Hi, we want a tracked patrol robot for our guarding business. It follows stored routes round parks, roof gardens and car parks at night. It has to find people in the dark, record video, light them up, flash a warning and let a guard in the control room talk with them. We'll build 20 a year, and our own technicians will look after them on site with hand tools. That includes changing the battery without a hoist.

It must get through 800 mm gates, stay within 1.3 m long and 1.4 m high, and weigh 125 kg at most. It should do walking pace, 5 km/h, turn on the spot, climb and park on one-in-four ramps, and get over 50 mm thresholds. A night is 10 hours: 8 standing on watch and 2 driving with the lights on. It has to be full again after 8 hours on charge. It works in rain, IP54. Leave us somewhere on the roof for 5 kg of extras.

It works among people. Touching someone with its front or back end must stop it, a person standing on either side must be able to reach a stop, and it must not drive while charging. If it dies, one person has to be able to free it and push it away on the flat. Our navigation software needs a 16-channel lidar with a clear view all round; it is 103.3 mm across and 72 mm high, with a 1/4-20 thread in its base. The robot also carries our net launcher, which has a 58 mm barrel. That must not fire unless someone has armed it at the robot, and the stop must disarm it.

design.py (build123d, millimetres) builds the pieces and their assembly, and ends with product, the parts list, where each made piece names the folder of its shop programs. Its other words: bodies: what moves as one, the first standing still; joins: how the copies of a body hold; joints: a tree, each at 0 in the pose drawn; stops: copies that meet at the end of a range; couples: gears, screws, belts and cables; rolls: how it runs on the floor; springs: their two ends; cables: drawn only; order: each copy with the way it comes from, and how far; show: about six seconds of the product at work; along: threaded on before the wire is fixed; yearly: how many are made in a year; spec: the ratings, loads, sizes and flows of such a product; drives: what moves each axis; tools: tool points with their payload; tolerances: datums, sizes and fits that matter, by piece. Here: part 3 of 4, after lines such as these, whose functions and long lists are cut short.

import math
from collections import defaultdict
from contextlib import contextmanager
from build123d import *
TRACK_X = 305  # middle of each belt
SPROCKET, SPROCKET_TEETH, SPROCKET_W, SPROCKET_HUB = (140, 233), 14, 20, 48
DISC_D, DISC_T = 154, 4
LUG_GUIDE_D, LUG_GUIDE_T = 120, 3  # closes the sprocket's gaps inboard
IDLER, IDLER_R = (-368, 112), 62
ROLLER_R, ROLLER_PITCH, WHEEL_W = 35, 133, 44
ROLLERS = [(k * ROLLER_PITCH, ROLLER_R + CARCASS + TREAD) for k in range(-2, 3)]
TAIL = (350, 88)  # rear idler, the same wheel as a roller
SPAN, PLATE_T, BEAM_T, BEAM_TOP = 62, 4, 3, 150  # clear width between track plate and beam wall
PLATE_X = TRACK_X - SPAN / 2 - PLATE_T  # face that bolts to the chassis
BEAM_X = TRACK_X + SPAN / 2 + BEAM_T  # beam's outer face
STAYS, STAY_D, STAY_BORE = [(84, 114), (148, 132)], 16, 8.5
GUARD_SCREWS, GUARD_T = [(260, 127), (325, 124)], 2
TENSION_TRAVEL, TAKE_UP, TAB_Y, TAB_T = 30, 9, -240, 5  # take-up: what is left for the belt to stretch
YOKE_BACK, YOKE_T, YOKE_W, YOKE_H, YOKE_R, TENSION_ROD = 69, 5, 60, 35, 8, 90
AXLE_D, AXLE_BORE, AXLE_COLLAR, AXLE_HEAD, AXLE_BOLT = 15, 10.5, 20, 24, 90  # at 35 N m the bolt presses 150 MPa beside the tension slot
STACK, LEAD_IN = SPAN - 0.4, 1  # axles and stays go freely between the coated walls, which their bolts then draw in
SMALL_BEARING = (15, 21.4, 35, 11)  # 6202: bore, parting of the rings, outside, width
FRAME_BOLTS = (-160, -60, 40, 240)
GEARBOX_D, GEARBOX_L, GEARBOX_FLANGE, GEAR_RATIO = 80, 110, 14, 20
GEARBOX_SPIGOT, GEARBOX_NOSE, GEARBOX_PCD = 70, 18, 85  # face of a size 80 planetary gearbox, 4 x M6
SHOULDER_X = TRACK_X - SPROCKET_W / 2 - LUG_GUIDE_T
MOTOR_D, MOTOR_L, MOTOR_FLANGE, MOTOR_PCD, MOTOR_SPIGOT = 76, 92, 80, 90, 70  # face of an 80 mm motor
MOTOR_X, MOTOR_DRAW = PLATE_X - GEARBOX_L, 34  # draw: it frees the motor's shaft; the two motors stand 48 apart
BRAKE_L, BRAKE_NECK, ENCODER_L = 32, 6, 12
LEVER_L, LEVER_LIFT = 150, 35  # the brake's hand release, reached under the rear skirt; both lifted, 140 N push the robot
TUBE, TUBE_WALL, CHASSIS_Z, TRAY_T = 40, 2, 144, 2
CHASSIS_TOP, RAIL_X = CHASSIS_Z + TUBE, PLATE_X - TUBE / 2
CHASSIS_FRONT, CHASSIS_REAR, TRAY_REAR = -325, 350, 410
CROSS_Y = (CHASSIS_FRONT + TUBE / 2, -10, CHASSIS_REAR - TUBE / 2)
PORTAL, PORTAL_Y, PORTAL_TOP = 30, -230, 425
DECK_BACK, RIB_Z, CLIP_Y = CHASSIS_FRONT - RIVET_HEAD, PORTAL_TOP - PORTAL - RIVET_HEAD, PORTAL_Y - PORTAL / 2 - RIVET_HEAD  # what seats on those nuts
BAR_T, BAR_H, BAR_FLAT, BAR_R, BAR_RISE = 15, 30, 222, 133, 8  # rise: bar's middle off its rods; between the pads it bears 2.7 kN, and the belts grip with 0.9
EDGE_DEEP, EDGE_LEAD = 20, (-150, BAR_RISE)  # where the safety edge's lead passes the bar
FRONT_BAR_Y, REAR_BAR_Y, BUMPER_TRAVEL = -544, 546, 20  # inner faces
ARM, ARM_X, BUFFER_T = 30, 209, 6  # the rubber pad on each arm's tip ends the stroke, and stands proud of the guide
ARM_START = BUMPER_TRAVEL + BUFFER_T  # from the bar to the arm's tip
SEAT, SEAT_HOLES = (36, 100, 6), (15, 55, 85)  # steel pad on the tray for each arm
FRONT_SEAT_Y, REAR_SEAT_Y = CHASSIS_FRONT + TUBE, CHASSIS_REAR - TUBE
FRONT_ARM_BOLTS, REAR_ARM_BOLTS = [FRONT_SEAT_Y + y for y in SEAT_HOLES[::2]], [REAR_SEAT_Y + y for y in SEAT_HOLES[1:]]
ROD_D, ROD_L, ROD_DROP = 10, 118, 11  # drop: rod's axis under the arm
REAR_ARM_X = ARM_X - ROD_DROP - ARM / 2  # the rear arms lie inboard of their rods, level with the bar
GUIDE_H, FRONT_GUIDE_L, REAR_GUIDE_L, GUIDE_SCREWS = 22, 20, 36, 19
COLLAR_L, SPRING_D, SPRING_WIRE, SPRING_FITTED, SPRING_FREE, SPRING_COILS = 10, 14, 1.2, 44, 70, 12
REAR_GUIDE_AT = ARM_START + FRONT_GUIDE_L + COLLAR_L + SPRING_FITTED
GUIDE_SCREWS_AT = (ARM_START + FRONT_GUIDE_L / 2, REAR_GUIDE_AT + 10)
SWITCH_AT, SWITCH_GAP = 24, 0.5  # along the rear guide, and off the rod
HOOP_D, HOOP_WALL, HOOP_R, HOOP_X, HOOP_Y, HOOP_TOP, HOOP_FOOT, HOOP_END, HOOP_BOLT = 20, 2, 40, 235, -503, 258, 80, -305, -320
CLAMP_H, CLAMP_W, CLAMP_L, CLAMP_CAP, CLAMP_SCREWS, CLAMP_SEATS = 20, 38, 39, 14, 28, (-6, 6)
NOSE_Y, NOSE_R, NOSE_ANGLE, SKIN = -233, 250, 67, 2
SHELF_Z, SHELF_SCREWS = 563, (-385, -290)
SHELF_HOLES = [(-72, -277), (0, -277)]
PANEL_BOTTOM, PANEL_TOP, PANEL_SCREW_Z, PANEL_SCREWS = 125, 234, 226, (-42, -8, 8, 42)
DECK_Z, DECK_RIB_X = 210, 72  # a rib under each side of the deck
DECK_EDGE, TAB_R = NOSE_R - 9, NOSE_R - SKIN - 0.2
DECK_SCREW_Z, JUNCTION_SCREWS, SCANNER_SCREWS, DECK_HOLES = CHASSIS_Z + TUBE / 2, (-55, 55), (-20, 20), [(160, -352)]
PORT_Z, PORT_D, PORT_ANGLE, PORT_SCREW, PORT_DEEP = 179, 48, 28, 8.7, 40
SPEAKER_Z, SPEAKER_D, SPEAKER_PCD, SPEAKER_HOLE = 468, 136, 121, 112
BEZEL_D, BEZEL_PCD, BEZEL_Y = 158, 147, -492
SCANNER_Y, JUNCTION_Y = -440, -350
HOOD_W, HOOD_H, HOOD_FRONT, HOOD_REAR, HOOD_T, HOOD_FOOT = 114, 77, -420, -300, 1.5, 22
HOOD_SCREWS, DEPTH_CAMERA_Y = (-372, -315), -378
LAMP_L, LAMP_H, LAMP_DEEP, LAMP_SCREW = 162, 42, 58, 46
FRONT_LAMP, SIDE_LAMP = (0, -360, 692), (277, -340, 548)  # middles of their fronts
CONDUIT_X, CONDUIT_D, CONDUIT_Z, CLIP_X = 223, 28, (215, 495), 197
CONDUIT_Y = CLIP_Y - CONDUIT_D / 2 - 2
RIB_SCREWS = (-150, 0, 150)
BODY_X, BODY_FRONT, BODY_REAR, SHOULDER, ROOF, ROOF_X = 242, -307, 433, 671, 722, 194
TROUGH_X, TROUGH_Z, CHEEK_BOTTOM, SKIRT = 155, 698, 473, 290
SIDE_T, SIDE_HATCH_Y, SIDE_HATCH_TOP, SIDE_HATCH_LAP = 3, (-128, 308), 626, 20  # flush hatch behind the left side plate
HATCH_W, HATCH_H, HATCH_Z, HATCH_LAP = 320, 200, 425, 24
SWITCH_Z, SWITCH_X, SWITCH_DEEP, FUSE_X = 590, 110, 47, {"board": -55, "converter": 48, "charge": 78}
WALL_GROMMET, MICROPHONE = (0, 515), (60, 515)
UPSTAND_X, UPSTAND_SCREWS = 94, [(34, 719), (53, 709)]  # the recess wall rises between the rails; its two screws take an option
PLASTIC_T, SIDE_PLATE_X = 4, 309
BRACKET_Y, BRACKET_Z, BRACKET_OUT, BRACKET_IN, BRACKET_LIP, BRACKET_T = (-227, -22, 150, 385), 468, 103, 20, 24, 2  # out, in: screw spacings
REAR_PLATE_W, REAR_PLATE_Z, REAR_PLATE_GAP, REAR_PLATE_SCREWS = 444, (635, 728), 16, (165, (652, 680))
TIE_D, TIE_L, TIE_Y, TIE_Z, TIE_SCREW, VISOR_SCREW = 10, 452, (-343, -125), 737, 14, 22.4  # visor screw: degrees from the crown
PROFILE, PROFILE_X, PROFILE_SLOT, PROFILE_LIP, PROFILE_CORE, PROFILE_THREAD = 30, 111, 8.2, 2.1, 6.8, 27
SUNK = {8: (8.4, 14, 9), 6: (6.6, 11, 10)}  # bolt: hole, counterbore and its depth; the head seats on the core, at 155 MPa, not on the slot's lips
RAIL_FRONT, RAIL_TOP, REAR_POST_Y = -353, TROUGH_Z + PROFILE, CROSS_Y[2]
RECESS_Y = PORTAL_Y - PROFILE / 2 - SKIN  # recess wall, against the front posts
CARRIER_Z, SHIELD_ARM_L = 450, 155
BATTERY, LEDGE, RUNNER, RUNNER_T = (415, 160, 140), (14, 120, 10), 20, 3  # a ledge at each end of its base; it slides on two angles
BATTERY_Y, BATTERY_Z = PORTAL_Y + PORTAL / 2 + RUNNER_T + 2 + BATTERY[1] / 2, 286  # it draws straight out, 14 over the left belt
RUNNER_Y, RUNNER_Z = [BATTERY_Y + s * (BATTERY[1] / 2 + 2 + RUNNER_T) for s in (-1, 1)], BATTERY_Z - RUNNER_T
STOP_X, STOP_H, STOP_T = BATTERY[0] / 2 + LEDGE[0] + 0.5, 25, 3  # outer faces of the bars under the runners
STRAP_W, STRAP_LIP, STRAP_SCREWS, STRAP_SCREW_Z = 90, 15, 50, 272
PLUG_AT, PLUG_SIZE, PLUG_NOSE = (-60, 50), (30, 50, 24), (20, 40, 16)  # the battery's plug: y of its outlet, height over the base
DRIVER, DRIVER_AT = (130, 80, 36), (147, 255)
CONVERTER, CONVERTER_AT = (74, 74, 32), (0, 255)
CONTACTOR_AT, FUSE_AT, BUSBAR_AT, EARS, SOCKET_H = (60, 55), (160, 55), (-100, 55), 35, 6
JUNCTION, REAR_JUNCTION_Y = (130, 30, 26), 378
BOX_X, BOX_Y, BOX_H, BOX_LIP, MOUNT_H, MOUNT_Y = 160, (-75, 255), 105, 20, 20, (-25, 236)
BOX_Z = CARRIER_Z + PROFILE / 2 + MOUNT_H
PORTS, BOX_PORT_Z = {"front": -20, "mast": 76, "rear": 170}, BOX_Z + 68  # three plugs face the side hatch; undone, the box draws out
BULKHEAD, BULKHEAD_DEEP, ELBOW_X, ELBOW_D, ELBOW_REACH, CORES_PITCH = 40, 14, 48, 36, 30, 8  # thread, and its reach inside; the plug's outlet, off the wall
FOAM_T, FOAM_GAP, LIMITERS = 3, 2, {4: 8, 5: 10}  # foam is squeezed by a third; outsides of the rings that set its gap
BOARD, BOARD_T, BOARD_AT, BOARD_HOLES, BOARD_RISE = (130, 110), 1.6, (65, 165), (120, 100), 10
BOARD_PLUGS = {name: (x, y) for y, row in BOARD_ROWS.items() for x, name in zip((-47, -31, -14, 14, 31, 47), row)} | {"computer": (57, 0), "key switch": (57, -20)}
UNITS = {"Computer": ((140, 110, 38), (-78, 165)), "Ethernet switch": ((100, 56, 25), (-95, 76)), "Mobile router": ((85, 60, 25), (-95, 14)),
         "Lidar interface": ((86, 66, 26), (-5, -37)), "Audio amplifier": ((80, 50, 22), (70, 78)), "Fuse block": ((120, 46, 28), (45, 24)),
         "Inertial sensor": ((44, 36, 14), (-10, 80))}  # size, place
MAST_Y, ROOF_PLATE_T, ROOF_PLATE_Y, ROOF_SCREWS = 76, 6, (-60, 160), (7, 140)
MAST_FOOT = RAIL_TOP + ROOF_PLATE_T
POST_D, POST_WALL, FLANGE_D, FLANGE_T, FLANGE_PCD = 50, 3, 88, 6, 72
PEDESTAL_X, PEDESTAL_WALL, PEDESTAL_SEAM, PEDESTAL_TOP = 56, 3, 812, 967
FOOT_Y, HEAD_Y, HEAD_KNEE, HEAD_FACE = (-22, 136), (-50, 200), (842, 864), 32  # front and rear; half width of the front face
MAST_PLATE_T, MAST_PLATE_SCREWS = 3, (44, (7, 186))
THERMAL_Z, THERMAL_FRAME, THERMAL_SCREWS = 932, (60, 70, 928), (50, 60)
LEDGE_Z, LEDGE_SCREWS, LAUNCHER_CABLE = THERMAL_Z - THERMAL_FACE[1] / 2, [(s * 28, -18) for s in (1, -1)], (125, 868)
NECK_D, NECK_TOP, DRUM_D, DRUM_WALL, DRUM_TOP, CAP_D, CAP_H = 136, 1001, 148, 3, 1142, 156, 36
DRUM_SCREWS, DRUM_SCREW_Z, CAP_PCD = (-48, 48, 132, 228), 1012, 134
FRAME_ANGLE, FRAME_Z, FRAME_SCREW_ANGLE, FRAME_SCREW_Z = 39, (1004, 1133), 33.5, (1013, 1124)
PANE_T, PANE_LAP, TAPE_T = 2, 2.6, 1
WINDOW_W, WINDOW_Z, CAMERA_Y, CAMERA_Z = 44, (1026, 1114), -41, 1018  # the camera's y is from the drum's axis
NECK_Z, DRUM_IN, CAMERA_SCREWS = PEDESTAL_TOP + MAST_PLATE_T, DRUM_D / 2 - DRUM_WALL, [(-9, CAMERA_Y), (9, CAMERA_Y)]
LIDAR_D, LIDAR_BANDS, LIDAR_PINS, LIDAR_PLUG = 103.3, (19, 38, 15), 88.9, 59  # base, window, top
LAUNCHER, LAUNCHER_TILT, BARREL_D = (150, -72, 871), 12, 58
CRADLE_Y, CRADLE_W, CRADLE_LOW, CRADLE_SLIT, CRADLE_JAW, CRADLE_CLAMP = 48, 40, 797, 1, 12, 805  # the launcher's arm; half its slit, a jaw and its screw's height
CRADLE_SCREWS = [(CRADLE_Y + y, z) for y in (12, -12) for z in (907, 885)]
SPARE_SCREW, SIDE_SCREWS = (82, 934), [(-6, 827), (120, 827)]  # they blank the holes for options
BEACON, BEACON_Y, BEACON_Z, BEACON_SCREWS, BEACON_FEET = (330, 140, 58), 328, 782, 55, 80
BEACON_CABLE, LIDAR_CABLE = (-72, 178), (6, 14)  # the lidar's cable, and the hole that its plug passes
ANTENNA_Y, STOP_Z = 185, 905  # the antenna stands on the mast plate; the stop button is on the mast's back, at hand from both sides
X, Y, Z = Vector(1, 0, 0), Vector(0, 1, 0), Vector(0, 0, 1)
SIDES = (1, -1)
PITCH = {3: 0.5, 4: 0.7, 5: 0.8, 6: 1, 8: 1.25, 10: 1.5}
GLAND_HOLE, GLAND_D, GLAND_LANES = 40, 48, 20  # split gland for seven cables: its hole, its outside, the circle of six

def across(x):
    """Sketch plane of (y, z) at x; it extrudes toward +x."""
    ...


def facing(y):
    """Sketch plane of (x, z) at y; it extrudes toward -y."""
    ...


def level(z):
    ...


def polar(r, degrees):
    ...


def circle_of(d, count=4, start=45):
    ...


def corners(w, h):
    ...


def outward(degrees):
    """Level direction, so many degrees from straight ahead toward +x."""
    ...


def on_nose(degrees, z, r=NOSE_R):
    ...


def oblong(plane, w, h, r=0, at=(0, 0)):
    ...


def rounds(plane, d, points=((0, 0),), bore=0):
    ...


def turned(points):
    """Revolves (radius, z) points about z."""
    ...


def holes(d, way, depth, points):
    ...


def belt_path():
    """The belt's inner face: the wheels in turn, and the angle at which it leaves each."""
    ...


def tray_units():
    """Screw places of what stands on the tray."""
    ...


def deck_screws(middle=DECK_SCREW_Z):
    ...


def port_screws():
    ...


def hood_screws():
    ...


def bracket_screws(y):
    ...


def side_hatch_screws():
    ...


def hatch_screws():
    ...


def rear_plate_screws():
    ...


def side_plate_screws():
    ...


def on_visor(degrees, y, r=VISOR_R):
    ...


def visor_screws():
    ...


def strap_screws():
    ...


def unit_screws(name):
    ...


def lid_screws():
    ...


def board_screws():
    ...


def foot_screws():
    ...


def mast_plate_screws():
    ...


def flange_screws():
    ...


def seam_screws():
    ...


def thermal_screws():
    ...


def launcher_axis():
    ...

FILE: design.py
def make_mount_plate():
    with BuildPart() as plate:
        turned([(3, 0), (9.7, 0), (9.7, 2), (4.7, 2), (4.7, 8), (0, 8), (0, 7), (3, 7)])
    return plate.part


def make_mount_rubber():
    with BuildPart() as rubber:
        turned([(4.7, 2), (10, 2), (10, MOUNT_H - 2), (4.7, MOUNT_H - 2), (4.7, MOUNT_H - 8), (0, MOUNT_H - 8), (0, 8), (4.7, 8)])
    return rubber.part


def panel_unit(front, thread, behind):
    """A part for one panel hole, seated on z = 0: its outline in front, its thread, and how far that reaches behind."""
    with BuildPart() as unit:
        turned([(0, -behind), (thread / 2, -behind), (thread / 2, 0), *front, (0, front[-1][1])])
    return unit.part


def make_bulkhead_socket():
    return panel_unit([(24, 0), (24, 4), (19, 4), (19, 12)], BULKHEAD, BULKHEAD_DEEP)


def make_harness_plug():
    r = ELBOW_D / 2
    with BuildPart() as plug:  # a coupling ring, and an elbow toward x
        turned([(0, 12), (22, 12), (22, 26), (r + 1, 28), (r + 1, ELBOW_X + r - 2), (r - 2, ELBOW_X + r + 1), (0, ELBOW_X + r + 1)])
        extrude(rounds(across(0), ELBOW_D, [(0, ELBOW_X)]), amount=ELBOW_REACH)
    return plug.part


def make_stop_button_body():
    with BuildPart() as body:
        add(panel_unit([(14.75, 0), (14.75, 11)], 22, 13))
        holes(18.3, -Z, 12, [(0, 0, 11)])
    return body.part


def make_stop_button_head():
    with BuildPart() as head:
        turned([(0, 5), (9, 5), (9, 20), (20, 20), (20, 39, 9.5), (0, 39)])
    return head.part


def make_switch_block():
    with BuildPart() as block:
        extrude(oblong(level(-13), 30, 38, 2), amount=13 - SWITCH_DEEP)
    return block.part


def make_charging_socket():
    return panel_unit([(11, 0), (11, 3), (9.5, 3), (9.5, 12)], 16, 14)


def make_antenna():
    return panel_unit([(25, 0), (25, 8), (18, 16)], 12, 14)


def make_microphone():
    return panel_unit([(8, 0), (8, 4), (7, 5)], 12, 14)


def make_branch_fuse():
    return panel_unit([(8, 0), (8, 9), (7, 10)], 12, SWITCH_DEEP)


def make_isolator_body():
    with BuildPart() as body:
        add(panel_unit([(24, 0), (24, 10), (20, 12)], 22, 13))
        holes(8.3, -Z, 12, [(0, 0, 12)])
    return body.part


def make_key_switch_body():
    with BuildPart() as body:
        add(panel_unit([(14.75, 0), (14.75, 10), (13, 12)], 22, 13))
        holes(8.3, -Z, 12, [(0, 0, 12)])
    return body.part


def make_arming_key():
    with BuildPart() as key:  # drawn as one with the lock's barrel
        extrude(rounds(Plane.XY, 8), amount=13)
        extrude(oblong(across(0), 20, 22, 6, (0, 23.2)), amount=1.2, both=True)
    return key.part


def make_isolator_knob():
    with BuildPart() as knob:
        extrude(rounds(Plane.XY, 8), amount=13)
        extrude(oblong(level(12.2), 10, 44, 4), amount=16)
    return knob.part


# ---- Layout: where each copy stands, how it is joined, and the order in which it goes on ----
PLACES, BODIES, HARDWARE = defaultdict(list), defaultdict(list), {}
JOINS, JOINTS, COUPLES, STOPS, SPRINGS, DRIVES, WHEELS, ORDER = [], [], [], [], [], [], [], []
BENCHES = [ORDER]
HANDS = {1: "left", -1: "right"}
FIXED = "chassis"


def xyz(point):
    return [round(v, 3) + 0 for v in Vector(point)]


def seat(point, way=Z, x_dir=None):
    """A place whose z points the given way."""
    return Location(Plane(Vector(point), x_dir=x_dir, z_dir=way))


def edgewise(s, x, t):
    """Place of a flat piece drawn in (y, z), t thick from x outward on side s."""
    return across(x if s > 0 else -x - t).location


def at_height(z, points):
    return [(x, y, z) for x, y in points]


def at_depth(y, points):
    return [(x, y, z) for x, z in points]


def at_side(x, points):
    return [(x, y, z) for y, z in points]


def place(name, location, body=FIXED):
    PLACES[name].append(location)
    BODIES[body].append(f"{name}-{len(PLACES[name])}")
    return BODIES[body][-1]


def put(copies, way=None, travel=40, **more):
    BENCHES[-1].append({"put": copies, **({"from": xyz(way), "travel": travel} if way else {}), **more})


def fit(name, locations=Location(), way=None, travel=40, body=FIXED, joined=(), **more):
    """Puts one copy or a list of them in one step; joined is (how, copy, ...)."""
    copies = [place(name, location, body) for location in (locations if isinstance(locations, list) else [locations])]
    JOINS.extend([copy, other, joined[0]] for copy in copies for other in joined[1:])
    put(copies, way, travel, **more)
    return copies if isinstance(locations, list) else copies[0]


@contextmanager
def bench(name, way=None, travel=40, **more):
    """What is put within is built aside, and then goes on as one."""
    BENCHES.append([])
    yield
    ORDER.append({"group": name, "steps": BENCHES.pop()})
    put([f"@{name}"], way, travel, **more)


def thread(male, d, start, end, pitch=None):
    return {"male": male, "d": d, "pitch": pitch or PITCH[d], "from": xyz(start), "to": xyz(end)}


def sockets(d, way, depth, points, pitch=None):
    return [thread(False, d, p, Vector(p) + way * depth, pitch) for p in points]


def screws(kind, m, length, points, way, body=FIXED, **more):
    """Screws whose heads seat at the points and face the given way. The tracks shake, so all machine screws come with a locking patch."""
    size = f"{m}x{length}" if kind == "Tapping screw" else f"M{m}x{length}"
    name = f"{kind} {size}" + ("" if kind == "Tapping screw" else ", lock patch")
    standard = {"Cap screw": "ISO4762", "Button screw": "ISO7380", "Set screw": "ISO4026", "Tapping screw": "TAPPING"}.get(kind)
    HARDWARE[name] = {"bought": f"{standard} {size}", "finish": "zinc flake steel" if kind == "Cap screw" else "stainless steel"} if standard else {
        "bought": f"hex flange bolt M{m} x {length}, class 8.8, zinc plated, DIN 6921", "material": "steel, class 8.8", "finish": "zinc steel",
        "grams": round(0.0062 * m * m * (length + 2.4 * m), 1), "threads": [thread(True, m, (0, 0, -1 if length < 50 else 2 * m + 6 - length), (0, 0, -length))]}
    return fit(name, [seat(p, way) for p in points], None if more else way, length + 15, body, **more)


def tapping_screws(length, points, way):
    return screws("Tapping screw", 3.5, length, points, way)


def sunk_screws(m, length, points, way):
    """Cap screws sunk into the profile's face at the points."""
    screws("Cap screw", m, length, [Vector(p) - way * SUNK[m][2] for p in points], way)


def clinch_nuts(m, points, way, sheet, kind="Clinch nut"):
    fit(f"{kind} M{m}", [seat(p, way) for p in points], way, 8, joined=("press", sheet))


def rivet_nuts(points, way, wall):
    fit("Rivet nut", [seat(p, way) for p in points], way, 15, joined=("crimp", wall))


def grommets(hole, points, way, sheet):
    fit(f"Grommet {hole}", [seat(p, way) for p in points], way, 15, joined=("snap", sheet))


def glands(points, way, sheet):
    fit("Cable gland", [seat(p, way, X) for p in points], way, 15, joined=("snap", sheet))


def hammer_nuts(x, top, ys, way, travel):
    fit("Hammer nut", [seat((x, y, top - PROFILE_LIP), Z, Y) for y in ys], way, travel)


def panel_nut(d, point, way, wall=SKIN):
    fit(f"Panel nut M{d}", seat(Vector(point) - way * wall, -way), -way, 20)


def hinge(name, on, body, point, axis=X, **more):
    JOINTS.append({"name": name, "type": "hinge", "on": on, "moves": body, "at": xyz(point), "axis": xyz(axis), **more})


def slide(name, point, axis, ends, **more):
    """A slide on the chassis; ends gives the two copies that meet at each end of its range."""
    JOINTS.append({"name": name, "type": "slide", "on": FIXED, "moves": name, "at": xyz(point), "axis": xyz(axis), "range": list(ends), **more})
    STOPS.extend({"joint": name, "at": end, "between": pair} for end, pair in ends.items())


def bearing(name, location, way, outer_body, inner_body, housing):
    outer, inner = place(f"{name} outer ring", location, outer_body), place(f"{name} inner ring", location, inner_body)
    JOINS.append([outer, housing, "press"])
    put([outer, inner], way, 30)
    return inner


def lay_out_chassis():
    tray = fit("Tray", Pos(0, 0, CHASSIS_Z - TRAY_T))
    middle, rails = CHASSIS_Z + TUBE / 2, []
    for s in SIDES:
        with bench(f"{HANDS[s]} side rail", Z, 50):
            rails.append(fit("Side rail", Pos(s * RAIL_X, 0, middle)))
            fit("Rail sleeve", [seat((s * PLATE_X, y, middle), X * -s) for y in FRAME_BOLTS], X * s, 50, joined=("weld", rails[-1]))
        JOINS.append([rails[-1], tray, "weld"])
    cross_tubes = [fit(f"{name} cross tube", Pos(0, y, middle), Z, 50, joined=("weld", tray, *rails)) for name, y in zip(("Front", "Middle", "Rear"), CROSS_Y)]
    uprights = [fit("Upright", Pos(s * RAIL_X, PORTAL_Y, CHASSIS_TOP), Z, joined=("weld", rail)) for s, rail in zip(SIDES, rails)]
    portal = fit("Portal beam", Pos(0, PORTAL_Y, PORTAL_TOP - PORTAL / 2), Z, joined=("weld", *uprights))
    fit("Arm seat", [Pos(s * ARM_X, FRONT_SEAT_Y, CHASSIS_Z) for s in SIDES], Z, joined=("weld", tray, cross_tubes[0]))
    fit("Arm seat", [Pos(s * REAR_ARM_X, REAR_SEAT_Y, CHASSIS_Z - TRAY_T - SEAT[2]) for s in SIDES], -Z, joined=("weld", tray))
    posts = [fit("Runner post", seat((s * (RAIL_X + RUNNER / 2), RUNNER_Y[1], CHASSIS_TOP), Z, way), Z, joined=("weld", rail)) for s, rail, way in zip(SIDES, rails, (-X, -Y))]
    runners = [fit("Battery runner", seat((0, y, RUNNER_Z), Z, way), Y, 30, joined=("weld", *on)) for y, way, on in zip(RUNNER_Y, (X, -X), (uprights, posts))]
    for s in SIDES:
        stop = fit("Battery stop", edgewise(s, STOP_X - STOP_T, STOP_T), -Z, 30, joined=("weld", *runners))
        clinch_nuts(5, at_side(s * (STOP_X - STOP_T), strap_screws()), X * -s, stop)
    for s, rail in zip(SIDES, rails):
        for y, way in ((CHASSIS_FRONT, -Y), (CHASSIS_REAR, Y)):
            fit(f"Tube plug {TUBE}", seat((s * RAIL_X, y, middle), way, X), way, 20, joined=("press", rail))
        fit(f"Tube plug {PORTAL}", seat((s * (RAIL_X + PORTAL / 2), PORTAL_Y, PORTAL_TOP - PORTAL / 2), X * s, Y), X * s, 20, joined=("press", portal))
    rivet_nuts(at_depth(CHASSIS_FRONT, deck_screws()), -Y, cross_tubes[0])
    rivet_nuts([(x, PORTAL_Y, PORTAL_TOP - PORTAL) for x in RIB_SCREWS], -Z, portal)
    rivet_nuts([(s * CLIP_X, PORTAL_Y - PORTAL / 2, PORTAL_TOP - PORTAL / 2) for s in SIDES], -Y, portal)
    clinch_nuts(4, at_height(CHASSIS_Z - TRAY_T, tray_units()), -Z, tray)


def wheel_on_bearings(name, centre, out, body, carrier):
    wheel, half = fit(name, seat(centre, X), body=body), WHEEL_W / 2 - SMALL_BEARING[3]
    bearing("Wheel bearing", seat(centre - out * half, -out), -out, body, carrier, wheel)
    fit("Distance tube", seat(centre - out * half, out), out, WHEEL_W, carrier)
    bearing("Wheel bearing", seat(centre + out * half, out), out, body, carrier, wheel)
    hinge(body, carrier, body, centre)
    return wheel


def axle_through(centre, out, carrier):
    fit("Wheel axle", seat(centre - out * SPAN / 2, out), -out, SPAN + 10, carrier)
    fit("Axle spacer", seat(centre + out * (STACK - SPAN / 2), -out), out, 20, carrier)


def through_bolts(s, m, length, spots, body=FIXED):
    """Bolts through beam and track plate, with their nuts inboard."""
    bolts = screws("Flange bolt", m, length, at_side(s * BEAM_X, spots), X * s, body)
    fit(f"Flange nut M{m}", [seat(p, X * -s) for p in at_side(s * PLATE_X, spots)], X * -s, 30, body)
    return bolts


def lay_out_tensioner(s, plate, tab):
    hand, out, centre = HANDS[s], X * s, Vector(s * TRACK_X, *IDLER)
    carrier, nuts, nut_at = f"{hand} tensioner", f"{hand} tension nuts", Vector(s * TRACK_X, TAB_Y, IDLER[1])
    with bench(f"{hand} idler", -Y, 260):
        idler = wheel_on_bearings("Idler", centre, out, f"{hand} idler", carrier)
        with bench(f"{hand} yoke", Y, 100):
            yoke = fit("Idler yoke", Pos(centre), body=carrier)
            rod = fit("Tension rod", seat(centre + Y * YOKE_BACK, -Y), Y, 20, carrier, ("weld", yoke))
            nut = fit("Tension nut", seat(nut_at, -Y), Y, 60, nuts)
        axle_through(centre, out, carrier)
    lock_nut = fit("Tension nut", seat(nut_at + Y * TAB_T, Y), body=nuts, path=[[0, 35, 0], [0, 0, -120]])
    bolt, = through_bolts(s, 10, AXLE_BOLT, [IDLER], carrier)
    slide(carrier, centre, Y, {-TAKE_UP: [bolt, plate], TENSION_TRAVEL - TAKE_UP: [bolt, plate]})
    turn = 360 / PITCH[10]
    hinge(nuts, FIXED, nuts, nut_at, -Y, range=[-TAKE_UP * turn, (TENSION_TRAVEL - TAKE_UP) * turn], holds_by=[nut, tab])
    COUPLES.extend({"follows": carrier, "drive": nuts, "ratio": 1 / turn, "between": [rod, each]} for each in (nut, lock_nut))
    return f"{hand} idler", idler


def on_axis(s, x, x_dir=None):
    """A place on the drive's axis; what turns has its key toward the first lug."""
    return seat((s * x, *SPROCKET), X * s, x_dir or Vector(0, *polar(1, belt_path()[1][0])))


def round_axis(s, x, d):
    return [(s * x, SPROCKET[0] + a, SPROCKET[1] + b) for a, b in circle_of(d)]


def lay_out_gearbox(s):
    hand, out = HANDS[s], X * s
    turning, rotor = f"{hand} sprocket", f"{hand} rotor"
    gearbox = [place("Gearbox case", on_axis(s, PLATE_X, Z)), place("Gearbox output", on_axis(s, PLATE_X), turning), place("Gearbox input", on_axis(s, PLATE_X), rotor)]
    put(gearbox, -out, 70)
    screws("Cap screw", 6, 16, round_axis(s, PLATE_X + PLATE_T, GEARBOX_PCD), out)
    fit("Lug guide", on_axis(s, SHOULDER_X), out, 50, turning)
    sprocket = fit("Sprocket", on_axis(s, SHOULDER_X + LUG_GUIDE_T), out, 60, turning)
    hinge(f"{hand} track", FIXED, turning, (s * TRACK_X, *SPROCKET))
    hinge(rotor, FIXED, rotor, (s * MOTOR_X, *SPROCKET))
    COUPLES.append({"follows": rotor, "drive": f"{hand} track", "ratio": GEAR_RATIO, "between": [gearbox[2], gearbox[1]], "unit": True})
    return sprocket


def lay_out_motor(s):
    """It comes and goes by itself, with both track units in place."""
    hand, release, brake_x = HANDS[s], f"{HANDS[s]} brake release", MOTOR_X - MOTOR_L
    stator, rotor = place("Motor stator", on_axis(s, MOTOR_X, Z)), place("Motor rotor", on_axis(s, MOTOR_X), f"{hand} rotor")
    brake, lever = place("Motor brake", on_axis(s, brake_x, Z)), place("Brake lever", on_axis(s, brake_x, Y), release)
    put([stator, rotor, brake, lever, place("Motor encoder", on_axis(s, brake_x - BRAKE_L, Z))], path=[[-s * MOTOR_DRAW, 0, 0], [0, 0, 120]])
    for b in SIDES:
        screws("Cap screw", 5, 20, [p for p in round_axis(s, MOTOR_X - 8, MOTOR_PCD) if (p[1] - SPROCKET[0]) * b > 0], X * -s, path=[[-s * 25, 0, 0], [0, b * 20, 0], [0, 0, 250]])
    hinge(release, FIXED, release, (s * brake_x, *SPROCKET), range=[0, LEVER_LIFT], holds_by=[lever, brake])
    DRIVES.append({"joint": f"{hand} track", "by": [stator, rotor], "rated": 26, "peak": 52, "speed": 1200, "brake": True})

def lay_out_track(s):
    hand, out = HANDS[s], X * s
    with bench(f"{hand} track unit", out, 300):
        plate = fit("Track plate", edgewise(s, PLATE_X, PLATE_T))
        tab = fit("Tension tab", seat((s * TRACK_X, TAB_Y, IDLER[1]), Y, X), out, 20, joined=("weld", plate))
        clinch_nuts(6, [(s * (PLATE_X + PLATE_T), HOOP_BOLT, HOOP_FOOT)], out, plate)
        beam = fit(f"{hand.title()} track beam", Location(), out, 80, joined=("weld", plate, tab))
        clinch_nuts(6, at_side(s * (BEAM_X - BEAM_T), GUARD_SCREWS), -out, beam)
        wheels = [lay_out_tensioner(s, plate, tab)]
        fit("Beam stay", [seat((s * (TRACK_X - SPAN / 2), *p), out) for p in STAYS], -Z, 130)
        for k, spot in enumerate([*ROLLERS, TAIL], 1):
            centre, body = Vector(s * TRACK_X, *spot), f"{hand} roller {k}"
            with bench(body, -Z, 110):
                wheels.append((body, wheel_on_bearings("Roller", centre, out, body, FIXED)))
                axle_through(centre, out, FIXED)
        through_bolts(s, 10, AXLE_BOLT, [*ROLLERS, TAIL])
        through_bolts(s, 8, 80, STAYS)
        sprocket = lay_out_gearbox(s)
    screws("Cap screw", 10, 20, [(s * (PLATE_X + PLATE_T), y, CHASSIS_Z + TUBE / 2) for y in FRAME_BOLTS], out)
    belt = fit("Track belt", across(s * TRACK_X).location, in_place="wound")
    COUPLES.extend({"follows": joint, "drive": f"{hand} track", "between": [wheel, sprocket], "belt": belt} for joint, wheel in wheels)
    WHEELS.append([f"{hand} track", sprocket])
    fit("Sprocket disc", seat((s * (BEAM_X - BEAM_T), *SPROCKET), out), out, 30, f"{hand} sprocket")
    screws("Button screw", 8, 30, [(s * (BEAM_X - BEAM_T + DISC_T), *SPROCKET)], out, f"{hand} sprocket")
    fit("Belt guard", edgewise(s, BEAM_X, GUARD_T), out, 30)
    screws("Flange bolt", 6, 10, at_side(s * (BEAM_X + GUARD_T), GUARD_SCREWS), out)


def bumper_plane(end):
    """The bar's inner face and the rods' height; the front arms hang under the tray, and the rear ones under their seats."""
    under = CHASSIS_Z - TRAY_T
    return {"front": Plane((0, FRONT_BAR_Y, under - ARM - ROD_DROP), X, Z), "rear": Plane((0, REAR_BAR_Y, under - SEAT[2] - ARM / 2), -X, Z)}[end]


def slide_plane(end, s):
    """A rod's axis, with z toward its arm, and the way its switch points."""
    plane = bumper_plane(end)
    inboard = plane.x_dir * -s
    to_arm, switch = (Z, inboard) if end == "front" else (inboard, Z)
    return Plane(plane.origin - inboard * ARM_X, plane.y_dir.cross(to_arm), to_arm), switch


def lay_out_bumper_arms(end, arm_x, bolts):
    body, collar_y = f"{end} bumper", ARM_START + FRONT_GUIDE_L
    for s in SIDES:
        plane, switch = slide_plane(end, s)
        spot, inward, away = plane.from_local_coords, plane.y_dir, -plane.z_dir
        with bench(f"{end} {HANDS[round(plane.origin.X / ARM_X)]} slide", -Z, 80):
            arm = fit(f"{end.title()} arm", plane.location * Pos(0, 0, ROD_DROP + ARM / 2))
            pad = fit("Arm pad", seat(spot((0, ARM_START, ROD_DROP + ARM / 2)), -inward, X), -inward, 20, joined=("glue", arm))
            front = fit("Front guide", plane.location * Pos(0, ARM_START), away, 20)
            fit("Rear guide", plane.location * Pos(0, REAR_GUIDE_AT), away, 20)
            screws("Cap screw", 4, 30, [spot((b * GUIDE_SCREWS / 2, y, -GUIDE_H / 2)) for b in SIDES for y in GUIDE_SCREWS_AT], away)
            collar = fit("Shaft collar", seat(spot((0, collar_y, 0)), inward, away), away, 30, body)
            spring = fit("Bumper spring", seat(spot((0, collar_y + COLLAR_L, 0)), inward), away, 30)
            fit("Bumper rod", seat(plane.origin, inward), -inward, ROD_L + 10, body)
            screws("Set screw", 5, 5, [spot((0, collar_y + COLLAR_L / 2, -ROD_D / 2 - 4.96))], away, body)
            for name, off in (("Bumper switch", ROD_D / 2 + SWITCH_GAP), ("Switch nut", ARM / 2)):
                fit(name, seat(spot((0, REAR_GUIDE_AT + SWITCH_AT, 0)) + switch * off, switch), switch, 30)
        SPRINGS.append({"copy": spring, "from": [body, xyz(spot((0, collar_y + COLLAR_L, 0)))], "to": [FIXED, xyz(spot((0, REAR_GUIDE_AT, 0)))]})
    head = spot((0, 0, ROD_DROP + ARM / 2)).Z - ARM / 2
    screws("Cap screw", 6, 40, [(s * arm_x, y, head) for s in SIDES for y in bolts], -Z)
    slide(body, bumper_plane(end).origin, inward, {0: [collar, front], BUMPER_TRAVEL: [f"Bumper bar-{1 if end == 'front' else 2}", pad]})


def lay_out_bumper_bar(end):
    plane, body = bumper_plane(end), f"{end} bumper"
    bar = fit("Bumper bar", plane.location, -plane.y_dir, 120, body)
    screws("Button screw", 6, 25, [plane.from_local_coords((s * ARM_X, -BAR_T, 0)) for s in SIDES], -plane.y_dir, body)
    fit("Bumper edge", plane.location, -plane.y_dir, 100, body, ("glue", bar))


def lay_out_hoop():
    fit("Guard hoop", Location(), -Y, 260)
    fit("Hoop insert", [seat((s * HOOP_X, HOOP_END, HOOP_FOOT), Y, X) for s in SIDES], Y, 40)
    for s in SIDES:
        foot, low = Vector(s * HOOP_X, HOOP_BOLT, HOOP_FOOT), CHASSIS_Z - TRAY_T
        fit("Hoop spacer", seat(foot + X * s * HOOP_D / 2, X * s), -Z, 70)
        screws("Cap screw", 6, 55, [foot - X * s * HOOP_D / 2], X * -s)
        stand = seat((s * HOOP_X, HOOP_Y, low), Z, X * s)
        fit("Hoop clamp", stand, X * -s, 50)
        screws("Cap screw", 5, 30, [(s * ARM_X, HOOP_Y + b, low + CLAMP_H) for b in CLAMP_SEATS], Z)
        fit("Hoop clamp cap", stand, X * s, 30)
        screws("Cap screw", 4, 25, [(s * (HOOP_X + CLAMP_CAP), HOOP_Y + b * CLAMP_SCREWS / 2, low + CLAMP_H / 2) for b in SIDES], X * s)


def lay_out_sensor_panel():
    top = DECK_Z + SKIN
    with bench("sensor deck", -Y, 200):
        deck = fit("Sensor deck")
        fit("Deck rib", [edgewise(s, DECK_RIB_X - SKIN / 2, SKIN) for s in SIDES], -Z, 70, joined=("weld", deck))
        for a in PANEL_SCREWS:
            clinch_nuts(4, [on_nose(a, PANEL_SCREW_Z, TAB_R - SKIN)], -outward(a), deck)
        grommets(25, at_height(top, DECK_HOLES), Z, deck)
        fit("Junction box", Pos(0, JUNCTION_Y, DECK_Z), -Z, 50)
        screws("Button screw", 4, 8, [(x, JUNCTION_Y, top) for x in JUNCTION_SCREWS], Z)
        put([place("Laser scanner base", Pos(0, SCANNER_Y, top)), place("Laser scanner window", Pos(0, SCANNER_Y, top + 50))], Z, 40)
        screws("Button screw", 4, 8, [(x, SCANNER_Y, DECK_Z) for x in SCANNER_SCREWS], -Z)
    screws("Button screw", 5, 16, at_depth(DECK_BACK - SKIN, deck_screws()), -Y)
    with bench("sensor panel", -Y, 200):
        fit("Sensor panel")
        for a in (-PORT_ANGLE, 0, PORT_ANGLE):
            cup = fit("Sensor cup", Location((0, NOSE_Y, PORT_Z), (0, 0, a)), -outward(a), 40)
            fit("Ultrasonic sensor", seat(on_nose(a, PORT_Z, NOSE_R + 2 - PORT_DEEP), outward(a)), -outward(a), 30, joined=("glue", cup))
        for a in port_screws():
            tapping_screws(9.5, [on_nose(a, PORT_Z)], outward(a))
    for a in PANEL_SCREWS:
        screws("Button screw", 4, 8, [on_nose(a, PANEL_SCREW_Z)], outward(a))


def lay_out_power():
    fit("Motor driver", [Pos(s * DRIVER_AT[0], DRIVER_AT[1], CHASSIS_Z) for s in SIDES], Z, 160)
    fit("Converter", seat((*CONVERTER_AT, CHASSIS_Z), Z, Y), Z, 160)
    for name, spot in (("Contactor", CONTACTOR_AT), ("Main fuse", FUSE_AT), ("Busbar", BUSBAR_AT)):
        fit(name, Pos(*spot, CHASSIS_Z), Z, 160)
    screws("Button screw", 4, 8, at_height(CHASSIS_Z + 3, tray_units()), Z)
    fit("Junction box", seat((0, REAR_JUNCTION_Y, CHASSIS_Z), -Z, X), Z, 50)
    screws("Button screw", 4, 8, [(x, REAR_JUNCTION_Y, CHASSIS_Z - TRAY_T) for x in JUNCTION_SCREWS], -Z)


def battery_outlet():
    return Pos(BATTERY[0] / 2 + 4, PLUG_AT[0], BATTERY_Z + PLUG_AT[1])


def battery_strap(s):
    with bench(f"{HANDS[s]} battery strap", path=[[0, 0, 2], [s * 160, 0, 0]]):
        strap = fit("Battery strap", seat((s * STOP_X, BATTERY_Y, 0), Z, X * s))
        fit("Battery pad", Pos(s * (STOP_X - STRAP_LIP / 2 - 0.5), BATTERY_Y, BATTERY_Z + LEDGE[2] + FOAM_GAP - FOAM_T), -Z, 50, joined=("glue", strap))
    screws("Button screw", 5, 8, at_side(s * (STOP_X + SKIN), strap_screws()), X * s)


def lay_out_battery():
    """It slides in under the left skin, and a strap holds each end."""
    put([place("Battery", Pos(0, BATTERY_Y, BATTERY_Z)), place("Battery plug", battery_outlet())], X, 620)
    for s in SIDES:
        battery_strap(s)


def lay_out_frame():
    posts = lambda y: [(s * PROFILE_X, y) for s in SIDES]
    for name, y, z in (("Front post", PORTAL_Y, PORTAL_TOP), ("Rear post", REAR_POST_Y, CHASSIS_TOP)):
        fit(name, [Pos(*p, z) for p in posts(y)], Z)
        screws("Cap screw", 8, 20, at_height(z - TUBE_WALL, posts(y)), -Z, path=[[0, 0, -70]])
    fit("Box carrier", [seat((s * PROFILE_X, PORTAL_Y + PROFILE / 2, CARRIER_Z), Y, X) for s in SIDES], Z, 280)
    sunk_screws(8, 40, at_height(CARRIER_Z, posts(PORTAL_Y - PROFILE / 2)), -Y)
    sunk_screws(8, 40, at_height(CARRIER_Z, posts(REAR_POST_Y + PROFILE / 2)), Y)
    for s in SIDES:
        x, arm_z = s * PROFILE_X, SHELF_Z - PROFILE / 2
        fit("Shield arm", seat((x, PORTAL_Y - PROFILE / 2, arm_z), -Y, X), -Y, 80)
        sunk_screws(8, 40, [(x, PORTAL_Y + PROFILE / 2, arm_z)], Y)
    for s in SIDES:
        foot = Vector(s * CLIP_X, CLIP_Y, PORTAL_TOP - PORTAL / 2)
        with bench(f"{HANDS[s]} conduit", -Y, 40):
            conduit = fit("Conduit", Pos(s * CONDUIT_X, CONDUIT_Y, CONDUIT_Z[0]))
            fit("Conduit clip", seat(foot, Z * s, X * s), Z, 110, joined=("clamp", conduit))
        screws("Button screw", 5, 16, [foot - Y * 3], -Y)


def port_plane(port):
    """On the box's wall; x is the way in which the harness leaves."""
    return Plane((BOX_X, PORTS[port], BOX_PORT_Z), {"front": -Y, "mast": Z, "rear": Y}[port], X)


def lay_out_electronics():
    """The box is wired and shut on the bench, and slides in on its mounts through the left hatch."""
    floor, top, mounts = BOX_Z + SKIN, BOX_Z + BOX_H, [(s * PROFILE_X, y) for s in SIDES for y in MOUNT_Y]
    with bench("electronics box", X, 520):
        box = fit("Electronics box", Pos(0, 0, BOX_Z))
        rim = fit("Box rim", Pos(0, 0, top - SKIN), Z, 20, joined=("weld", box))
        clinch_nuts(4, at_height(top - SKIN, lid_screws()), -Z, rim)
        fit("Board standoff", [Pos(p) for p in at_height(BOX_Z, board_screws())], -Z, 20, joined=("press", box))
        for foot in at_height(BOX_Z - MOUNT_H, mounts):
            put([place("Mount plate", seat(foot)), place("Mount rubber", seat(foot)), place("Mount plate", seat(Vector(foot) + Z * MOUNT_H, -Z))], -Z, 20)
        screws("Button screw", 6, 8, at_height(floor, mounts), Z)
        for name, (_, spot) in UNITS.items():
            fit(name, Pos(*spot, floor), Z, 120)
        screws("Button screw", 4, 8, [(*p, BOX_Z) for name in UNITS for p in unit_screws(name)], -Z)
        fit("Stop board", Pos(*BOARD_AT, BOX_Z + BOARD_RISE), Z, 120)
        screws("Cap screw", 3, 8, at_height(BOX_Z + BOARD_RISE + BOARD_T, board_screws()), Z)
        for port in PORTS:
            plane = port_plane(port)
            put([place("Bulkhead socket", plane.location), place("Harness plug", plane.location)], X, 30)
            panel_nut(BULKHEAD, plane.origin, X)
        with bench("box lid", Z, 30):
            lid = fit("Box lid", Pos(0, 0, top + FOAM_GAP))
            fit("Box gasket", Pos(0, 0, top + FOAM_GAP - FOAM_T), -Z, 20, joined=("glue", lid))
            fit("Limiter M4", [Pos(p) for p in at_height(top, lid_screws())], -Z, 15)
        screws("Button screw", 4, 10, at_height(top + FOAM_GAP + SKIN, lid_screws()), Z)
    sunk_screws(6, 25, at_height(CARRIER_Z - PROFILE / 2, mounts), -Z)


def rotary_switch(name, handle, point):
    body, knob = place(f"{name} body", seat(point, Y, X)), place(handle, seat(point, Y, X), name.lower())
    put([body, knob], Y, 30)
    hinge(name.lower(), FIXED, name.lower(), point, Y, range=[0, 90], holds_by=[knob, body])
    panel_nut(22, point, Y)
    fit(f"{name} contacts", seat(point, Y, X), -Y, 30)


def lay_out_switch_panel():
    key, isolator, socket = (Vector(x, BODY_REAR, SWITCH_Z) for x in (-SWITCH_X, 0, SWITCH_X))
    rotary_switch("Key switch", "Arming key", key)
    rotary_switch("Isolator", "Isolator knob", isolator)
    fit("Charging socket", seat(socket, Y), Y, 30)
    panel_nut(16, socket, Y)
    fuses = [(x, BODY_REAR, SWITCH_Z) for x in FUSE_X.values()]
    fit("Branch fuse", [seat(p, Y) for p in fuses], Y, 60)
    fit("Panel nut M12", [seat(Vector(p) - Y * SKIN, -Y) for p in fuses], -Y, 60)


def plate_bracket(s, y):
    with bench(f"{HANDS[s]} bracket {BRACKET_Y.index(y) + 1}", X * s, 20):
        bracket = fit("Plate bracket", seat((s * BODY_X, y, BRACKET_Z), Z * s, X * s))
        clinch_nuts(5, at_side(s * (BODY_X + BRACKET_T), bracket_screws(y)), X * s, bracket, "Hardened clinch nut")
        clinch_nuts(5, at_side(s * (SIDE_PLATE_X - BRACKET_T), [p for p in side_plate_screws() if p[0] == y]), X * -s, bracket, "Hardened clinch nut")
    screws("Button screw", 5, 8, at_side(s * (BODY_X - SIDE_T), bracket_screws(y)), X * -s)


def lay_out_body():
    with bench("body", Z, 450):
        roof = fit("Roof")
        front = fit("Front wall", Location(), -Y, 40, joined=("weld", roof))
        rear = fit("Rear wall", facing(BODY_REAR).location, Y, 40, joined=("weld", roof))
        left, _ = [fit(f"{HANDS[s].title()} skin", Location(), X * s, 110, joined=("weld", roof, front, rear)) for s in SIDES]
        frame = fit("Hatch frame", edgewise(1, BODY_X - 2 * SIDE_T, SIDE_T), -X, 20, joined=("weld", left))
        clinch_nuts(5, at_side(BODY_X - 2 * SIDE_T, side_hatch_screws()), -X, frame)
        clinch_nuts(5, at_depth(BODY_REAR - SKIN, [(x, HATCH_Z + z) for x, z in hatch_screws()] + rear_plate_screws()), -Y, rear)
        glands([(0, MAST_Y, TROUGH_Z)], Z, roof)
        grommets(12, [(*BEACON_CABLE, TROUGH_Z)], Z, roof)
        grommets(25, at_depth(RECESS_Y, [WALL_GROMMET]), -Y, front)
        microphone, = at_depth(RECESS_Y, [MICROPHONE])
        fit("Microphone", seat(microphone, -Y), -Y, 40)
        panel_nut(12, microphone, -Y)
        clinch_nuts(4, at_depth(RECESS_Y + SKIN, UPSTAND_SCREWS), Y, front)
        screws("Button screw", 4, 8, at_depth(RECESS_Y, UPSTAND_SCREWS), -Y)
        lay_out_switch_panel()
        for s, places in ((1, BRACKET_Y[::3]), (-1, BRACKET_Y)):
            for y in places:
                plate_bracket(s, y)


def lay_out_hatches():
    with bench("side hatch", X, 30):
        fit("Side hatch", edgewise(1, BODY_X - SIDE_T, SIDE_T))
        for y in BRACKET_Y[1:3]:
            plate_bracket(1, y)
    screws("Button screw", 5, 10, at_side(BODY_X, side_hatch_screws()), X)
    spots, outside = [(x, HATCH_Z + z) for x, z in hatch_screws()], BODY_REAR + FOAM_GAP + SKIN
    with bench("hatch", Y, 30):
        hatch = fit("Hatch", facing(outside).location * Pos(0, HATCH_Z))
        fit("Hatch gasket", facing(BODY_REAR + FOAM_GAP).location * Pos(0, HATCH_Z), -Y, 20, joined=("glue", hatch))
        fit("Limiter M5", [seat(p, Y) for p in at_depth(BODY_REAR, spots)], -Y, 15)
    screws("Button screw", 5, 10, at_depth(outside, spots), Y)


def lamp(point, x_dir):
    location = seat(point, -Y, x_dir)
    return [place(f"Lamp {part}", location) for part in ("housing", "reflector", "lens")]


def lay_out_shield():
    top, bezel_at = SHELF_Z + SKIN, lambda d, start, y: [(x, y, SPEAKER_Z + z) for x, z in circle_of(d, 4, start)]
    with bench("shield", -Y, 280):
        shield = fit("Shield")
        shelf = fit("Shield shelf", Pos(0, 0, SHELF_Z), Y, 200, joined=("weld", shield))
        fit("Shield rib", Pos(0, 0, RIB_Z - SKIN), Y, 200, joined=("weld", shield))
        clinch_nuts(4, at_height(SHELF_Z, hood_screws()), -Z, shelf)
        fit("Speaker bezel", Pos(0, NOSE_Y, SPEAKER_Z), -Y, 30)
        fit("Speaker ring", Pos(0, NOSE_Y, SPEAKER_Z), path=[[0, 0, 8], [0, 270, 0]])
        tapping_screws(32, bezel_at(BEZEL_PCD, 0, BEZEL_Y), -Y)
        speaker = seat((0, BEZEL_Y, SPEAKER_Z), -Y, X)
        put([place("Speaker grille", speaker), place("Speaker driver", speaker)], -Y, 60)
        tapping_screws(13, bezel_at(SPEAKER_PCD, 45, BEZEL_Y - 4), -Y)
        with bench("front lamp", Z, 110):
            foot = Vector(0, FRONT_LAMP[1] + LAMP_SCREW, top + HOOD_H)
            fit("Sensor hood", Pos(0, 0, top))
            fit("Lamp foot", Pos(foot), Z, 20)
            put(lamp(FRONT_LAMP, X), Z, 20)
            screws("Button screw", 6, 40, [foot - Z * HOOD_T], -Z)
        screws("Button screw", 4, 8, at_height(top + HOOD_T, hood_screws()), Z)
        fit("Depth camera", Pos(0, DEPTH_CAMERA_Y, top), Y, 180)
        screws("Button screw", 4, 8, [(s * 30, DEPTH_CAMERA_Y, SHELF_Z) for s in SIDES], -Z)
        grommets(25, at_height(top, SHELF_HOLES), Z, shelf)
        screws("Button screw", 5, 8, [(s * PROFILE_X, y, top) for s in SIDES for y in SHELF_SCREWS], Z)
        for s in SIDES:  # they hang on their screws, and run into the arms' slots with the shield
            hammer_nuts(s * PROFILE_X, SHELF_Z, SHELF_SCREWS, -Z, 15)
    screws("Button screw", 5, 16, [(x, PORTAL_Y, RIB_Z - SKIN) for x in RIB_SCREWS], -Z)


def lay_out_plates():
    for s in SIDES:
        out, boss = X * s, (SIDE_LAMP[1] + LAMP_SCREW, SIDE_LAMP[2])
        with bench(f"{HANDS[s]} side plate", out, 80):
            fit("Side plate", edgewise(s, SIDE_PLATE_X, PLASTIC_T))
            fit("Lamp spacer", seat((s * SIDE_PLATE_X, *boss), -out), -out, 20)
            put(lamp((s * SIDE_LAMP[0], *SIDE_LAMP[1:]), Z * s), -out, 20)
            screws("Flange bolt", 6, 25, [(s * (SIDE_PLATE_X + PLASTIC_T), *boss)], out)
        screws("Button screw", 5, 10, at_side(s * (SIDE_PLATE_X + PLASTIC_T), side_plate_screws()), out)
    back = BODY_REAR + REAR_PLATE_GAP + PLASTIC_T
    fit("Plate spacer", [seat(p, Y) for p in at_depth(BODY_REAR, rear_plate_screws())], Y, 20)
    fit("Rear plate", facing(back).location, Y, 20)
    screws("Button screw", 5, 25, at_depth(back, rear_plate_screws()), Y)


def lay_out_roof():
    middle = RAIL_TOP - PROFILE / 2
    for s in SIDES:
        x = s * PROFILE_X
        with bench(f"{HANDS[s]} roof rail", Z, 50):
            fit("Roof rail", seat((x, RAIL_FRONT, middle), Y, X))
            hammer_nuts(x, RAIL_TOP, [*[y + TIE_SCREW for y in TIE_Y], *ROOF_SCREWS, BEACON_Y - BEACON_FEET, BEACON_Y + BEACON_FEET], Y, BODY_REAR - RAIL_FRONT)
            fit("Rail cap", seat((x, RAIL_FRONT, middle), -Y, X), -Y, 20)
            screws("Button screw", 8, 20, [(x, RAIL_FRONT - 3, middle)], -Y)
        sunk_screws(8, 40, [(x, y, RAIL_TOP) for y in (PORTAL_Y, REAR_POST_Y)], Z)
    with bench("beacon", Z, 40):
        fit("Beacon bracket", Pos(0, BEACON_Y, RAIL_TOP))
        beacon = [place(name, Pos(0, BEACON_Y, BEACON_Z)) for name in ("Beacon base", "Beacon lens")]
        JOINS.append([*beacon, "glue"])  # the lens is sold fixed and sealed to its base
        put(beacon, Z, 20)
        screws("Button screw", 6, 8, [(s * BEACON_SCREWS, BEACON_Y, BEACON_Z - SKIN) for s in SIDES], -Z)
    screws("Button screw", 5, 8, [(x, BEACON_Y + y, RAIL_TOP + SKIN) for x, y in corners(2 * PROFILE_X, 2 * BEACON_FEET)], Z)


def lay_out_visor():
    posts = [(s * PROFILE_X, y) for s in SIDES for y in TIE_Y]
    fit("Rod post", [Pos(p) for p in at_height(RAIL_TOP, posts)], Z, 20)
    screws("Cap screw", 5, 25, [(x, y + TIE_SCREW, RAIL_TOP + 20) for x, y in posts], Z)
    fit("Tie rod", [seat((-TIE_L / 2, y, TIE_Z), X) for y in TIE_Y], X, TIE_L)
    screws("Set screw", 4, 6, at_height(TIE_Z + TIE_D / 2 + 6, posts), Z)
    for s in SIDES:
        fit("Visor foot", [seat((0, y, 0), Z, X * s) for y in TIE_Y], X * s, 30)
    fit("Visor", Location(), Z, 60)
    for s in SIDES:
        a = s * VISOR_SCREW
        tapping_screws(13, [on_visor(*spot) for spot in visor_screws() if spot[0] == a], (on_visor(a, 0) - on_visor(a, 0, 0)).normalized())


def lay_out_stop_button():
    stop = Vector(0, HEAD_Y[1], STOP_Z)
    body, head = place("Stop button body", seat(stop, Y, X)), place("Stop button head", seat(stop, Y, X), "stop button")
    put([body, head], Y, 30)
    JOINTS.append({"name": "stop button", "type": "slide", "on": FIXED, "moves": "stop button", "at": xyz(stop), "axis": xyz(-Y), "range": [0, 5], "holds_by": [head, body]})
    panel_nut(22, stop, Y, PEDESTAL_WALL)
    fit("Stop button contacts", seat(stop, Y, X), -Y, 30)


def lay_out_pedestal_head():
    with bench("pedestal head", Z, 190):
        head = fit("Pedestal head")
        for s, points in ((1, CRADLE_SCREWS), (-1, [SPARE_SCREW])):
            fit("Insert M5", [seat(p, X * s) for p in at_side(s * PEDESTAL_X, points)], X * s, 15, joined=("press", head))
        screws("Button screw", 5, 8, at_side(-PEDESTAL_X, [SPARE_SCREW]), -X)
        for s in SIDES:
            tapping_screws(9.5, at_side(s * PEDESTAL_X, SIDE_SCREWS), X * s)
        grommets(12, [(PEDESTAL_X, *LAUNCHER_CABLE)], X, head)
        lay_out_stop_button()
        fit("Thermal gasket", seat((0, HEAD_Y[0] + PEDESTAL_WALL, THERMAL_Z), Y, X), path=[[0, 14, 0], [0, 0, 70]], joined=("glue", head))
        put([place(name, Pos(0, 0, LEDGE_Z)) for name in ("Thermal camera", "Thermal camera shoe")], path=[[0, 12, 0], [0, 0, 70]])
        tapping_screws(13, at_height(LEDGE_Z + 3, LEDGE_SCREWS), Z)
        fit("Thermal frame", facing(HEAD_Y[0]).location, -Y, 20)
        tapping_screws(13, at_depth(HEAD_Y[0] - 3, thermal_screws()), -Y)
    for way in (-Y, Y):
        tapping_screws(13, [p for p, facing_way in seam_screws() if facing_way == way], way)


def lay_out_camera_drum():
    axis, round_drum = Pos(0, MAST_Y), lambda a, z, r: Vector(0, MAST_Y, z) + outward(a) * r
    with bench("camera", Z, 30):
        fit("Drum neck", axis)
        fit("Video camera", Pos(0, MAST_Y + CAMERA_Y, CAMERA_Z), Z, 20)
        screws("Cap screw", 4, 12, [(x, MAST_Y + y, CAMERA_Z - 6) for x, y in CAMERA_SCREWS], -Z)
    screws("Button screw", 5, 12, at_height(NECK_Z + 4, flange_screws()), Z)
    fit("Camera drum", axis, Z, 120)
    for a in DRUM_SCREWS:
        tapping_screws(13, [round_drum(a, DRUM_SCREW_Z, DRUM_D / 2)], outward(a))
    with bench("window", -Y, 40):
        frame = fit("Window frame", axis)
        pane_y = MAST_Y - DRUM_D / 2 - 1
        tape = fit("Window tape", Pos(0, pane_y - PANE_T), Y, 40, joined=("glue", frame))
        fit("Camera window", Pos(0, pane_y), Y, 40, joined=("glue", tape))
    for s in SIDES:
        tapping_screws(16, [round_drum(s * FRAME_SCREW_ANGLE, z, DRUM_D / 2 + 3) for z in FRAME_SCREW_Z], outward(s * FRAME_SCREW_ANGLE))
    with bench("lidar", Z, 30):
        cap = fit("Drum cap", axis * Pos(0, 0, DRUM_TOP))
        fit("Cable seal", axis * Pos(0, LIDAR_PLUG, DRUM_TOP + CAP_H - 6), Z, 15, joined=("press", cap))
        put([place(f"Lidar {name}", axis * Pos(0, 0, DRUM_TOP + CAP_H + sum(LIDAR_BANDS[:k]))) for k, name in enumerate(("base", "window", "top"))], Z, 20)
        fit("Lidar screw", seat((0, MAST_Y, DRUM_TOP + CAP_H - 6), -Z), -Z, 50)
    tapping_screws(25, [(x, MAST_Y + y, DRUM_TOP + 16) for x, y in circle_of(CAP_PCD)], Z)


def lay_out_mast():
    with bench("mast", Z, 40):
        fit("Roof plate", Pos(0, 0, RAIL_TOP))
        with bench("mast post", Z, 20):
            post = fit("Mast post", Pos(0, MAST_Y, MAST_FOOT + FLANGE_T))
            for z, way in ((MAST_FOOT, -Z), (PEDESTAL_TOP - FLANGE_T, Z)):
                fit("Post flange", Pos(0, MAST_Y, z), way, 20, joined=("weld", post))
        screws("Button screw", 5, 12, at_height(RAIL_TOP, flange_screws()), -Z)
        fit("Pedestal foot", Location(), Z, 260)
        tapping_screws(16, at_height(RAIL_TOP, foot_screws()), -Z)
        lay_out_pedestal_head()
        with bench("mast plate", Z, 20):
            fit("Mast plate", Pos(0, 0, PEDESTAL_TOP))
            fit("Antenna", Pos(0, ANTENNA_Y, NECK_Z), Z, 40)
            panel_nut(12, (0, ANTENNA_Y, NECK_Z), Z, MAST_PLATE_T)
        tapping_screws(13, at_height(NECK_Z, mast_plate_screws()), Z)
        lay_out_camera_drum()
    screws("Button screw", 5, 12, [(s * PROFILE_X, y, MAST_FOOT) for s in SIDES for y in ROOF_SCREWS], Z)
    fit("Launcher hood", Location(), X, 40)
    with bench("launcher arm", path=[[0, 0, -48], [120, 0, 0]]):
        arm = fit("Launcher arm")
        fit("Insert M5", seat((LAUNCHER[0] - CRADLE_JAW, CRADLE_Y, CRADLE_CLAMP), -X), -X, 100, joined=("press", arm))
    screws("Cap screw", 5, 20, at_side(PEDESTAL_X + SKIN + 10, CRADLE_SCREWS), X, path=[[150, 0, 0]])
    launcher = [place("Net launcher", launcher_axis().location), place("Launcher lock ring", launcher_axis().offset(56).location)]
    put(launcher, -launcher_axis().z_dir, 200)
    JOINS.append([arm, launcher[0], "clamp"])
    screws("Cap screw", 5, 25, [(LAUNCHER[0] + CRADLE_JAW, CRADLE_Y, CRADLE_CLAMP)], X)


lay_out_chassis()
for side in SIDES:
    lay_out_track(side)
lay_out_power()
for side in SIDES:
    lay_out_motor(side)
lay_out_bumper_arms("front", ARM_X, FRONT_ARM_BOLTS)
lay_out_bumper_arms("rear", REAR_ARM_X, REAR_ARM_BOLTS)
lay_out_sensor_panel()
lay_out_hoop()
lay_out_bumper_bar("front")
lay_out_bumper_bar("rear")
lay_out_frame()
lay_out_body()
lay_out_electronics()
lay_out_hatches()
lay_out_battery()
lay_out_shield()
lay_out_plates()
lay_out_roof()
lay_out_mast()
lay_out_visor()


CABLES = []
RED, SWITCH_TAIL = "red rubber", ROD_D / 2 + SWITCH_GAP + 34


def cable(d, *points, finish="black rubber", starts_on=FIXED):
    """Straight runs between the points, with a bend of four diameters' radius at each. The first run moves with the body that it starts on."""
    points = [Vector(p) for p in points]
    ways = [(b - a).normalized() for a, b in zip(points, points[1:])]
    through = [(points[0], ways[0])]
    for p, a, b in zip(points[1:], ways, ways[1:]):
        cut = 4 * d * math.tan(math.radians(a.get_angle(b)) / 2)
        through += [(p - a * cut, a), (p + b * cut, b)] if cut > 1 else [(p, b)]
    CABLES.append({"d": d, "finish": finish, "through": [[FIXED if k > 1 else starts_on, xyz(p), xyz(way)] for k, (p, way) in enumerate([*through, (points[-1], ways[-1])])]})


def over(point, z):
    return Vector(Vector(point).X, Vector(point).Y, z)


def arch(d, start, end, z, **more):
    cable(d, start, over(start, z), over(end, z), end, **more)


def terminal(origin, size, spot):
    return Vector(origin[0] + spot[0], origin[1] + spot[1], CHASSIS_Z + size[2] + SOCKET_H)


def jack(name, k):
    """The kth socket from the middle of a unit in the electronics box."""
    (_, _, h), (x, y) = UNITS[name]
    return Vector(x + 13 * k, y, BOX_Z + SKIN + h + 4)


def plug(name):
    return Vector(*BOARD_AT, BOX_Z + BOARD_RISE + BOARD_T) + Vector(*BOARD_PLUGS[name])


def lane(k):
    """Place k of six round the middle of a gland."""
    return polar(GLAND_LANES / 2, 60 * k + 30)


def outlet(port, a, b):
    """A cable's place in the outlet of a harness plug, so many pitches outward and upward."""
    plane = port_plane(port)
    return plane.origin + plane.x_dir * ELBOW_REACH + Vector(ELBOW_X + a * CORES_PITCH, 0, b * CORES_PITCH)


def from_front(x, a, b):
    """Along the front of the box from x, and back into the front plug."""
    end, y = outlet("front", a, b), BOX_Y[0] - 50 - a * CORES_PITCH
    return (x, y, end.Z), (end.X, y, end.Z), end


def from_level(z, a, b):
    """Up or down from the height z, and forward into the rear plug."""
    end = outlet("rear", a, b)
    y = BOX_Y[1] + 12 + b * CORES_PITCH
    return (end.X, y, z), (end.X, y, end.Z), end


def down_the_mast(k, z):
    """Through the roof's gland, across the box's lid, and down into the mast plug."""
    (x, y), end = lane(k), outlet("mast", 0, 0)
    return (x, MAST_Y + y, z), (x, MAST_Y + y, 648 + x), (end.X + x, MAST_Y + y, 648 + x), end + (x, y, 0)


def switch_tail(end, s):
    plane, way = slide_plane(end, s)
    return plane.from_local_coords((0, REAR_GUIDE_AT + SWITCH_AT, 0)) + way * SWITCH_TAIL


def edge_lead(end, *onward):
    """From a safety edge through its bar; it bows as the bar moves in."""
    spot, (x, z) = bumper_plane(end).from_local_coords, EDGE_LEAD
    cable(4, spot((x, -BAR_T, z)), spot((x, 25, z)), spot((x + 10, 80, z)), *onward, starts_on=f"{end} bumper")
